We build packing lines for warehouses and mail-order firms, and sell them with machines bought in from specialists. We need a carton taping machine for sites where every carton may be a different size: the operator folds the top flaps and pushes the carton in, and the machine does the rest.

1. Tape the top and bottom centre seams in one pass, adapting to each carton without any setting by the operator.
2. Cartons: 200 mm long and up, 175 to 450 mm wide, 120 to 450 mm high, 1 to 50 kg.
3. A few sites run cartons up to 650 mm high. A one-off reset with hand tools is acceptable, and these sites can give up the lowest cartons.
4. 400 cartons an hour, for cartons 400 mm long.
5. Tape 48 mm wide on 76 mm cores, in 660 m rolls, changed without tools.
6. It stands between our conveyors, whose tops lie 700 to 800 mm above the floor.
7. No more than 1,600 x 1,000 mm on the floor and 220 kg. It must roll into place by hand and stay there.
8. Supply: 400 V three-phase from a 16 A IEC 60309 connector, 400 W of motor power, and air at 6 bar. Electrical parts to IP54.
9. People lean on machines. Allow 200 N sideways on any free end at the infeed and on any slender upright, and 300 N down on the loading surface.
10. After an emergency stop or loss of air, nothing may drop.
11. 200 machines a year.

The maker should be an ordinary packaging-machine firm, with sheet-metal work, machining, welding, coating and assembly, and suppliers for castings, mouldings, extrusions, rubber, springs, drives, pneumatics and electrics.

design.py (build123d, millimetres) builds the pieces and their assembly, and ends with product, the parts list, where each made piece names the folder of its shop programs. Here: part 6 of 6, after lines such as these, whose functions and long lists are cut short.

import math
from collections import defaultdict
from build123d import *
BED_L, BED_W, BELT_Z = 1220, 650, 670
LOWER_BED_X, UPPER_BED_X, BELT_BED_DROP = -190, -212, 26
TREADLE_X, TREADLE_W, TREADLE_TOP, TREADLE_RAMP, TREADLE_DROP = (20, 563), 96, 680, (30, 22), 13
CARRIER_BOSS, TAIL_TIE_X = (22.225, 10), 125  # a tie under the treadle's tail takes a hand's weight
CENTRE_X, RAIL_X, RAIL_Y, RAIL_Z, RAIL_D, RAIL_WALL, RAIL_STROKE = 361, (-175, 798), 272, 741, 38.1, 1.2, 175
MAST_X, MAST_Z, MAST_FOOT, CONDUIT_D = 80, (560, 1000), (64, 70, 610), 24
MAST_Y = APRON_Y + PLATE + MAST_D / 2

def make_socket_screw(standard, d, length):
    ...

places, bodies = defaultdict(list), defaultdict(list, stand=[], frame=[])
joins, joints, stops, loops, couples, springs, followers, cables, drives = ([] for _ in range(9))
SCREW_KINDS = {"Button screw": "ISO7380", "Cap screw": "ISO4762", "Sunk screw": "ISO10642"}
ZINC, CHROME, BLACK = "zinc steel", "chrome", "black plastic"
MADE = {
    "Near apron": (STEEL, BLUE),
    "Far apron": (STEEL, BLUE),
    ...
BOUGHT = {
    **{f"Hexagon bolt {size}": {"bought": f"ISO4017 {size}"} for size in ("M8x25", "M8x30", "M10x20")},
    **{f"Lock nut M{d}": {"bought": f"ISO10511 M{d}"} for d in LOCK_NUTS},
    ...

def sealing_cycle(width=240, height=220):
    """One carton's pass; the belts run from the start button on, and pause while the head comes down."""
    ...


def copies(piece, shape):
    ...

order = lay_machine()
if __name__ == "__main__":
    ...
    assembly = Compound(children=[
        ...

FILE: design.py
        *copies("Sunk screw M4x5", make_socket_screw("ISO10642", 4, 5)),  # Sunk screw M4x5
        *copies("Sunk screw M4x8", make_socket_screw("ISO10642", 4, 8)),  # Sunk screw M4x8
        *copies("Sunk screw M4x12", make_socket_screw("ISO10642", 4, 12)),  # Sunk screw M4x12
        *copies("Sunk screw M6x12", make_socket_screw("ISO10642", 6, 12)),  # Sunk screw M6x12
        *copies("Sunk screw M6x16", make_socket_screw("ISO10642", 6, 16)),  # Sunk screw M6x16
        *copies("Sunk screw M6x30", make_socket_screw("ISO10642", 6, 30)),  # Sunk screw M6x30
        *copies("Sunk screw M8x25", make_socket_screw("ISO10642", 8, 25)),  # Sunk screw M8x25
    ])

    product = {
        "name": "Random-size carton sealer with top and bottom belts",
        "yearly": 200,
        "pieces": {
            **{piece: {"folder": piece.lower().replace(" ", "_").replace("-", "_"), "material": material, "finish": finish, **({"flexible": True} if piece == "Hub leaf" else {})} for piece, (material, finish) in MADE.items()},
            **{piece: {"bought": piece.replace(kind, standard), "finish": ZINC} for piece in places for kind, standard in SCREW_KINDS.items() if piece.startswith(kind)},
            **BOUGHT,
        },
        "bodies": dict(bodies),
        "joins": joins,
        "joints": joints,
        "stops": stops,
        "loops": loops,
        "couples": couples,
        "followers": followers,
        "springs": springs,
        "drives": drives,
        "cables": cables,
        "order": order,
        "tools": [{"on": "Wear strip-1", "at": [LOWER_BED_X, 0, BELT_Z], "payload_kg": 50}],
        "carries": [{"on": ["Wear strip-1", "Wear strip-2"], "newtons": 500}],
        "show": sealing_cycle(),
        "spec": {
            "size": [1433, 890, None], "grams": 162000, "volts": 400, "watts": 400, "ip": 54,
            "loads": [  # a hand that leans on a rail's tip, on the treadle's tail or on the mast
                {"on": "Rail-1", "newtons": 200, "way": [0, -1, 0], "at": [RAIL_X[1], -RAIL_Y, RAIL_Z]},
                {"on": "Treadle-1", "newtons": 300, "way": [0, 0, -1], "at": [TAIL_TIE_X, 0, TREADLE_TOP]},
                {"on": "Mast-1", "newtons": 200, "way": [0, 1, 0], "at": [MAST_X, MAST_Y, MAST_Z[1]]},
            ],
            "work": [{"drive": "near rail", "by": "fluid", "out": "far rail", "travel": RAIL_STROKE, "newtons": 200, "rated": 345}],  # slides a 50 kg carton across the rollers
        },
    }
